**Six-way vacuum cross, ISO-K 160**

**Who needs it and why**
- Builders and users of high-vacuum systems need one rigid fitting that joins lines on three perpendicular axes. It also serves as a small chamber for pumps, valves, gauges and windows.

**Volume**
- 200 a year.

**Must mate with (all six ports, ISO 1609)**
- Flange 180 mm across, 12 mm thick; flat sealing face, Ra 0.8 µm or finer, for a 158 x 5.3 mm O-ring.
- Centering ring: recess 153 mm across, 4.5 mm deep.
- M10 claws: they hook 2 mm deep into the flange back, between 165 and 175 mm diameter.
- ISO-F bolt collar: retained by a 5 mm wire ring, 185 mm over the wire, midway along the rim.

**Size and mass**
- At most 360 mm over opposite faces.
- At most 9 kg bare.
- At least 60 mm free straight behind every flange, for claws, screws and a wrench.

**Performance**
- At least 650 l/s for air in molecular flow between opposite ports.
- Ports at 90° to each other within 0.5°.
- Working pressure down to 1e-8 mbar; helium leakage at most 1e-9 mbar l/s.
- Bakes at 150 °C with FKM seals fitted.

**Loads**
- Full vacuum inside with 1 bar outside; safety factor of 3.
- Clamped by its bottom port only, it carries 200 N on the top port and a 200 N pump on a side port. The pump's centre of mass is 120 mm beyond the face.

**Maker**
- A vacuum-hardware fabricator with welding, sheet and tube cutting, machining, polishing, cleaning and leak testing. Outside foundries, forges, press shops, spinners and platers are on call.

---

**1. What the brief asks of the structure**

Air pressure is the constant load. On a seal about 163 mm across, 0.1 MPa x 20,900 mm² pushes each mated part inward with 2.1 kN. The opposite port balances it.

The side pump acts 160 + 120 = 280 mm from the vertical axis, so the bottom branch carries 200 N x 0.28 m = 56 N m. The load on top is axial.

Neither load is large for a steel tube of this diameter. Leak-tightness, access behind the flanges and straightness after welding will shape the design more than strength.

**2. Tube size: conductance against mass**

The tube is 152.4 mm outside with a 2.1 mm wall, a stock size, which leaves a 148.2 mm bore. Over a 320 mm run, the long-tube rule gives 12.1 x 14.82³ / 32 = 1,230 l/s. Combined with an entrance of 2,000 l/s, that is about 760 l/s. For so short a tube this sum runs about a tenth high: the tabulated transmission probability, about 0.34, gives 680 l/s.

A 139.7 mm tube of the same wall gives about 535 l/s over the same run, which misses the target.

A 3 mm wall on the larger tube, at the same 320 mm, brings the cross to about 9.2 kg, over the limit. At 2.1 mm it is 7.45 kg.

The plain barrel has ample margin against outside pressure:
- Hoop stress is 0.1 x 76.2 / 2.1 = 3.6 MPa.
- A long tube of this section buckles at 2E/(1−ν²) x (t/D)³, or about 1.1 MPa, which is 11 bar.

**3. How six equal tubes meet**

The obvious start is one tube running through, with four branches let into it. It can't work here. Four openings of the tube's own diameter remove its whole circumference at mid-height and leave two loose halves.

Three other bodies come to mind, each with a drawback:
- **A bored block with six stubs.** It gives simple round welds. But the smallest sensible cube, 154 mm, weighs 29 kg, and more than nine tenths of it becomes chips.
- **Pressed half shells.** They need dies, which 200 bodies a year don't justify.
- **A short mitred centre with six stubs.** It keeps every mitre and adds six round seams of 479 mm, 2.9 m in all.

I choose six one-piece legs, each running from its flange to its neighbours. Planes at 45° cut four mitres on each inner end, so every leg meets its four neighbours. That makes twelve mitre seams, about 1.56 m of weld, with three legs meeting at each of eight points. The bores stay fully open because each leg ends where its neighbour's bore begins.

**4. Centre to face: room for the claws**

Straight behind a flange, the first obstacle is the neighbouring tube, 76.2 mm from the centre. With a 12 mm flange, 60 mm of room needs at least 60 + 12 + 76.2 = 148.2 mm from centre to face. The size limit allows 180 mm.

I take 160 mm, which leaves 71.8 mm free. Going to 180 mm would add about 0.9 kg and lower the conductance.

**5. A flange joint that traps no gas**

Welding a flange both inside and out would seal a pocket between the beads, which then leaks slowly into the vacuum. So there is one weld, on the vacuum side, and the gap behind it stays open to the air.

The flange has a 152.9 mm socket, 6 mm deep, which gives the tube 0.25 mm a side at nominal size. Stock tube is commonly allowed ±0.76 mm on this diameter, so its ends must be sized to fit. The tube stops on a shoulder 6 mm behind the sealing face. Since the centering recess is 4.5 mm deep, a lip 1.5 mm thick remains, flush with the tube's bore. It is thin enough to fuse with the 2.1 mm tube wall without heating the heavy rim for long.

The air load presses the lip onto the tube end. It puts up to 2,100 N / (π x 152.9) = 4.4 N/mm on the lip, at most 2.35 mm from its root, so the bending stress is up to 6 x 4.4 x 2.35 / 1.5² = 28 MPa. At the clamped port the hung loads nearly double this, still well under the steel's yield of about 170 MPa.

**6. The flange's working faces**

- The recess is turned to 153.2 mm, allowing 0.2 mm for weld shrinkage.
- The claw groove runs from 160 to 175 mm across and is 2 mm deep, so it covers the claws' 165 to 175 mm. A 2.5 mm wall outside it keeps them from slipping off.
- The rim groove has a 2.5 mm radius and a root of 175 mm. Half the wire sinks in and it stands 185 mm across. About 2.2 mm of steel remains between this groove and the corner of the claw groove.

**7. Material**

Everything is 304L stainless steel. It stands the bake bare, with no coating to release gas, and its low carbon keeps the weld zones resistant to corrosion.

**8. Ring lines**

The four legs in one plane carry a turned line 81 mm from the centre, 0.2 mm deep. It is for looks only and joins nothing. It leaves 1.9 mm of wall and clears the nearest mitre edge by about 4 mm.

**Making the pieces**

- **Legs (1,200 a year, 800 of them ringed):** tube is sawn, its flange end is sized to 152.4 mm to fit the socket, then it is faced and bevelled on a lathe in soft jaws with a plug inside, because the wall is thin. The ring line is turned in the same set-up. The tube then stands on its faced end while the four mitres are milled from one zero. Milled planes meet across the full wall; a cut square to the tube's surface would touch only along one edge.
- **Flanges (1,200 a year):** hollow bar saves boring out a solid disc. The back, socket and rim come first. The sealing face and recess come last, in one chucking, so they run true to each other and no jaw touches the finished face. Turning also leaves a circular lay, with no scratches across the seal.
- **Bought in:** only tube, hollow bar and welding supplies. Centering rings, O-rings and claws belong to the user's joint.

**Assembly**

1. Deburr and degrease all pieces.
2. Clamp the four ringed legs in one plane in a fixture and tack them.
3. Slide the two plain legs into the open sides and tack them.
4. TIG weld the twelve mitres from the bore with argon behind. Work in opposite pairs so that shrinkage balances, and penetrate fully.
5. Seat, square and tack each flange, then weld it from inside. Fitted last, the flanges aren't pulled by the mitre welds.
6. Polish the body with the sealing faces covered, then passivate, wash and dry.
7. Blank five ports and helium test through the sixth.

**Check against the brief**

| Target | Verdict |
|---|---|
| ISO 1609 interfaces | Flange, claw groove and rim groove sizes met; the recess is turned to 153.2 mm, so its final 153 mm and the face finish are to be tested after welding |
| 360 mm over faces | Met: 320 mm |
| 9 kg | Met: 7.45 kg |
| 60 mm behind flanges | Met: 71.8 mm at the tightest place |
| 650 l/s | About 680 l/s for a plain tube, only 5% over, which ignores the side branches; to be worked out with them before release, then tested |
| Ports within 0.5° | To be tested; 0.5 mm of uneven shrinkage across 152.4 mm tilts a port 0.19° |
| 1e-8 mbar and leakage | To be tested; every cross is helium tested |
| 150 °C bake | Suits bare 304L; to be tested with seals fitted |
| 1 bar outside, factor 3 | Plain barrel has ample margin, buckling at 11 bar; not shown for the mitre corners, whose stress and buckling need a shell analysis before release, then a test |
| Port loads | 56 N m puts only 1.5 MPa on the plain tube; mitres to be analysed under these loads and vacuum together, then tested |

**Trade-offs I accept**

- The mitres are the weak spot. A turbo pump whose rotor crashes can exceed their bending strength, so such a pump needs its own brace, which isn't in the model yet. This one stays open: the buyer must give the pump's crash torque, and the mitres and brace must be worked out for it.
- Long mitre seams need close fit-up, with gaps under about 0.2 mm, and a good fixture.
- The open gap at each flange socket can hold wash water, so drying must be thorough.

design.py (build123d, millimetres) builds the pieces and their assembly, and ends with product, the parts list, where each made piece names the folder of its shop programs. Its other words: bodies: what moves as one, the first standing still; joins: how the copies of a body hold; order: each copy with the way it comes from, and how far; stands: false if it is held, hung or bolted down; mounted: what a wall, door or bench holds; part_of: the larger machine; carries: the load of its use; yearly: how many are made in a year; spec: the ratings, loads, sizes and flows of such a product.

FILE: design.py
from build123d import *


# Body
CENTRE_TO_FACE = 160
TUBE_D = 152.4
WALL = 2.1  # stock size for 0.083 inch
BORE_D = TUBE_D - 2 * WALL
END_BEVEL = 0.5  # lead-in to the flange's socket
CENTRE_TO_RING = 81  # ring line on each of the four legs in one plane
RING_R, RING_DEPTH = 1, 0.2

# Flange: ISO-K 160 to ISO 1609
FLANGE_D, FLANGE_T = 180, 12
RECESS_D, RECESS_DEPTH = 153.2, 4.5  # for an ISO 160 centering ring: 153, and 0.2 for weld shrinkage
CLAW_INNER_D, CLAW_OUTER_D, CLAW_DEPTH = 160, 175, 2
RIM_GROOVE_R = 2.5  # root 175, for the 5 mm wire ring of an ISO-F 160 bolt collar
RIM_GROOVE_Z = FLANGE_T / 2
SOCKET_D, FACE_TO_TUBE = 152.9, 6  # the tube stops against a thin weld lip
SOCKET_DEPTH = FLANGE_T - FACE_TO_TUBE
RIM_CHAMFER, BORE_CHAMFER, CLAW_CHAMFER = 0.5, 0.3, 0.2

CENTRE_TO_END = CENTRE_TO_FACE - FACE_TO_TUBE

RINGED_PORTS = [(0, 0, -1), (1, 0, 0), (0, 0, 1), (-1, 0, 0)]
PLAIN_PORTS = [(0, -1, 0), (0, 1, 0)]
PORTS = RINGED_PORTS + PLAIN_PORTS

STEEL = "stainless steel 304L"
PORT_LOAD, PUMP_OVERHANG = 200, 120  # newtons of a valve or pump, and its reach beyond the face


def make_flange():
    """Weld flange, with its sealing face on z = 0."""
    with BuildPart() as flange:
        with BuildSketch():
            Circle(FLANGE_D / 2)
        extrude(amount=FLANGE_T)
        chamfer(flange.edges().filter_by(GeomType.CIRCLE), RIM_CHAMFER)
        # Centering recess
        with BuildSketch():
            Circle(RECESS_D / 2)
        extrude(amount=RECESS_DEPTH, mode=Mode.SUBTRACT)
        # Tube socket, and the weld lip flush with the tube's bore
        with Locations((0, 0, FLANGE_T)):
            CounterBoreHole(BORE_D / 2, SOCKET_D / 2, SOCKET_DEPTH)
        front, *_, back = flange.faces().filter_by(Plane.XY).sort_by(Axis.Z)
        chamfer([face.inner_wires()[0].edge() for face in (front, back)], BORE_CHAMFER)
        # Claw groove
        with BuildSketch(Plane.XY.offset(FLANGE_T)):
            Circle(CLAW_OUTER_D / 2)
            Circle(CLAW_INNER_D / 2, mode=Mode.SUBTRACT)
        extrude(amount=-CLAW_DEPTH, mode=Mode.SUBTRACT)
        chamfer(flange.edges(Select.LAST).group_by(Axis.Z)[-1], CLAW_CHAMFER)
        # Rim groove
        with Locations((0, 0, RIM_GROOVE_Z)):
            Torus(FLANGE_D / 2, RIM_GROOVE_R, mode=Mode.SUBTRACT)
    return flange.part


def make_leg():
    """Tube with its flange end on z = 0 and four 45 degree mitres that aim at the cross's centre."""
    with BuildPart() as leg:
        with BuildSketch():
            Circle(TUBE_D / 2)
        extrude(amount=CENTRE_TO_END)
        chamfer(leg.edges().sort_by(Axis.Z)[0], END_BEVEL)
        Hole(BORE_D / 2)
        for plane in (Plane.XZ, Plane.YZ):
            with BuildSketch(plane):
                Polygon((-CENTRE_TO_END, 0), (CENTRE_TO_END, 0), (0, CENTRE_TO_END), align=None)
            extrude(amount=TUBE_D, both=True, mode=Mode.INTERSECT)
    return leg.part


def make_ringed_leg():
    """The same leg, with a ring line just clear of its mitres."""
    with BuildPart() as leg:
        add(make_leg())
        with Locations((0, 0, CENTRE_TO_END - CENTRE_TO_RING)):
            Torus(TUBE_D / 2 - RING_DEPTH + RING_R, RING_R, mode=Mode.SUBTRACT)
    return leg.part


def point(port, distance):
    """The point on a port's axis at that distance from the centre."""
    return tuple(Vector(0, 0, CENTRE_TO_FACE) + Vector(port) * distance)


def inward(port, distance):
    """The place at that point, with z toward the centre."""
    return Plane(point(port, distance), z_dir=-Vector(port)).location


if __name__ == "__main__":
    ringed_leg, leg, flange = make_ringed_leg(), make_leg(), make_flange()
    assembly = Compound(children=[
        *[inward(port, CENTRE_TO_END) * ringed_leg for port in RINGED_PORTS],  # Ringed leg
        *[inward(port, CENTRE_TO_END) * leg for port in PLAIN_PORTS],  # Leg
        *[inward(port, CENTRE_TO_FACE) * flange for port in PORTS],  # Flange
    ])

RINGED_LEGS = [f"Ringed leg-{n + 1}" for n in range(len(RINGED_PORTS))]
PLAIN_LEGS = [f"Leg-{n + 1}" for n in range(len(PLAIN_PORTS))]
LEGS = RINGED_LEGS + PLAIN_LEGS
FLANGES = [f"Flange-{n + 1}" for n in range(len(PORTS))]
COPIES = LEGS + FLANGES

product = {
    "name": "ISO-K 160 six-way vacuum cross",
    "yearly": 200,
    "pieces": {
        "Ringed leg": {"folder": "ringed_leg", "material": STEEL, "finish": "satin stainless steel"},
        "Leg": {"folder": "leg", "material": STEEL, "finish": "satin stainless steel"},
        "Flange": {"folder": "flange", "material": STEEL, "finish": "stainless steel"},
    },
    "bodies": {"cross": COPIES},
    "joins": [
        # The dressed weld beads aren't drawn
        # Twelve mitres: one fully penetrating TIG weld each, from the bore, backed by argon
        *[[RINGED_LEGS[n - 1], name, "weld"] for n, name in enumerate(RINGED_LEGS)],
        *[[a, b, "weld"] for a in PLAIN_LEGS for b in RINGED_LEGS],
        # Flanges: TIG from inside the bore only, so that the socket traps no gas
        *[[a, b, "weld"] for a, b in zip(FLANGES, LEGS)],
    ],
    # A fixture holds the legs until all mitres are welded, in opposite pairs, and is left out of the steps
    "order": [
        {"put": [name], "from": port, "travel": 60} for names in (LEGS, FLANGES) for name, port in zip(names, PORTS)
    ],
    # In use it is clamped down by one port, and bears such things as a gate valve and a turbo pump on others
    "part_of": "high-vacuum system",
    "stands": False,  # bare, it also stands free on any flange
    "mounted": ["Flange-1"],
    "carries": [{"on": ["Flange-3"], "newtons": PORT_LOAD}, {"on": ["Flange-2"], "newtons": PORT_LOAD}],
    "spec": {
        "size": [2 * CENTRE_TO_FACE] * 3,
        "grams": 7450,
        "mates": [[name, "ISO-K160 flange", point(port, CENTRE_TO_FACE), port] for name, port in zip(FLANGES, PORTS)],
        "vacuum": COPIES,
        "mbar": 1e-8,
        "bake_c": 150,
        "range_c": [-20, 180],
        "loads": [
            # The atmosphere outside, and the side port's pump at its centre of mass
            *[{"in": name, "bar": -1} for name in LEGS],
            {"on": "Flange-2", "newtons": PORT_LOAD, "way": [0, 0, -1],
             "at": point(PORTS[1], CENTRE_TO_FACE + PUMP_OVERHANG)},
        ],
        "flows": [
            {"of": "air", "in": point(axis, CENTRE_TO_END), "out": point(axis, -CENTRE_TO_END), "bore": 148}
            for axis in ((1, 0, 0), (0, 1, 0), (0, 0, 1))
        ],
    },
}
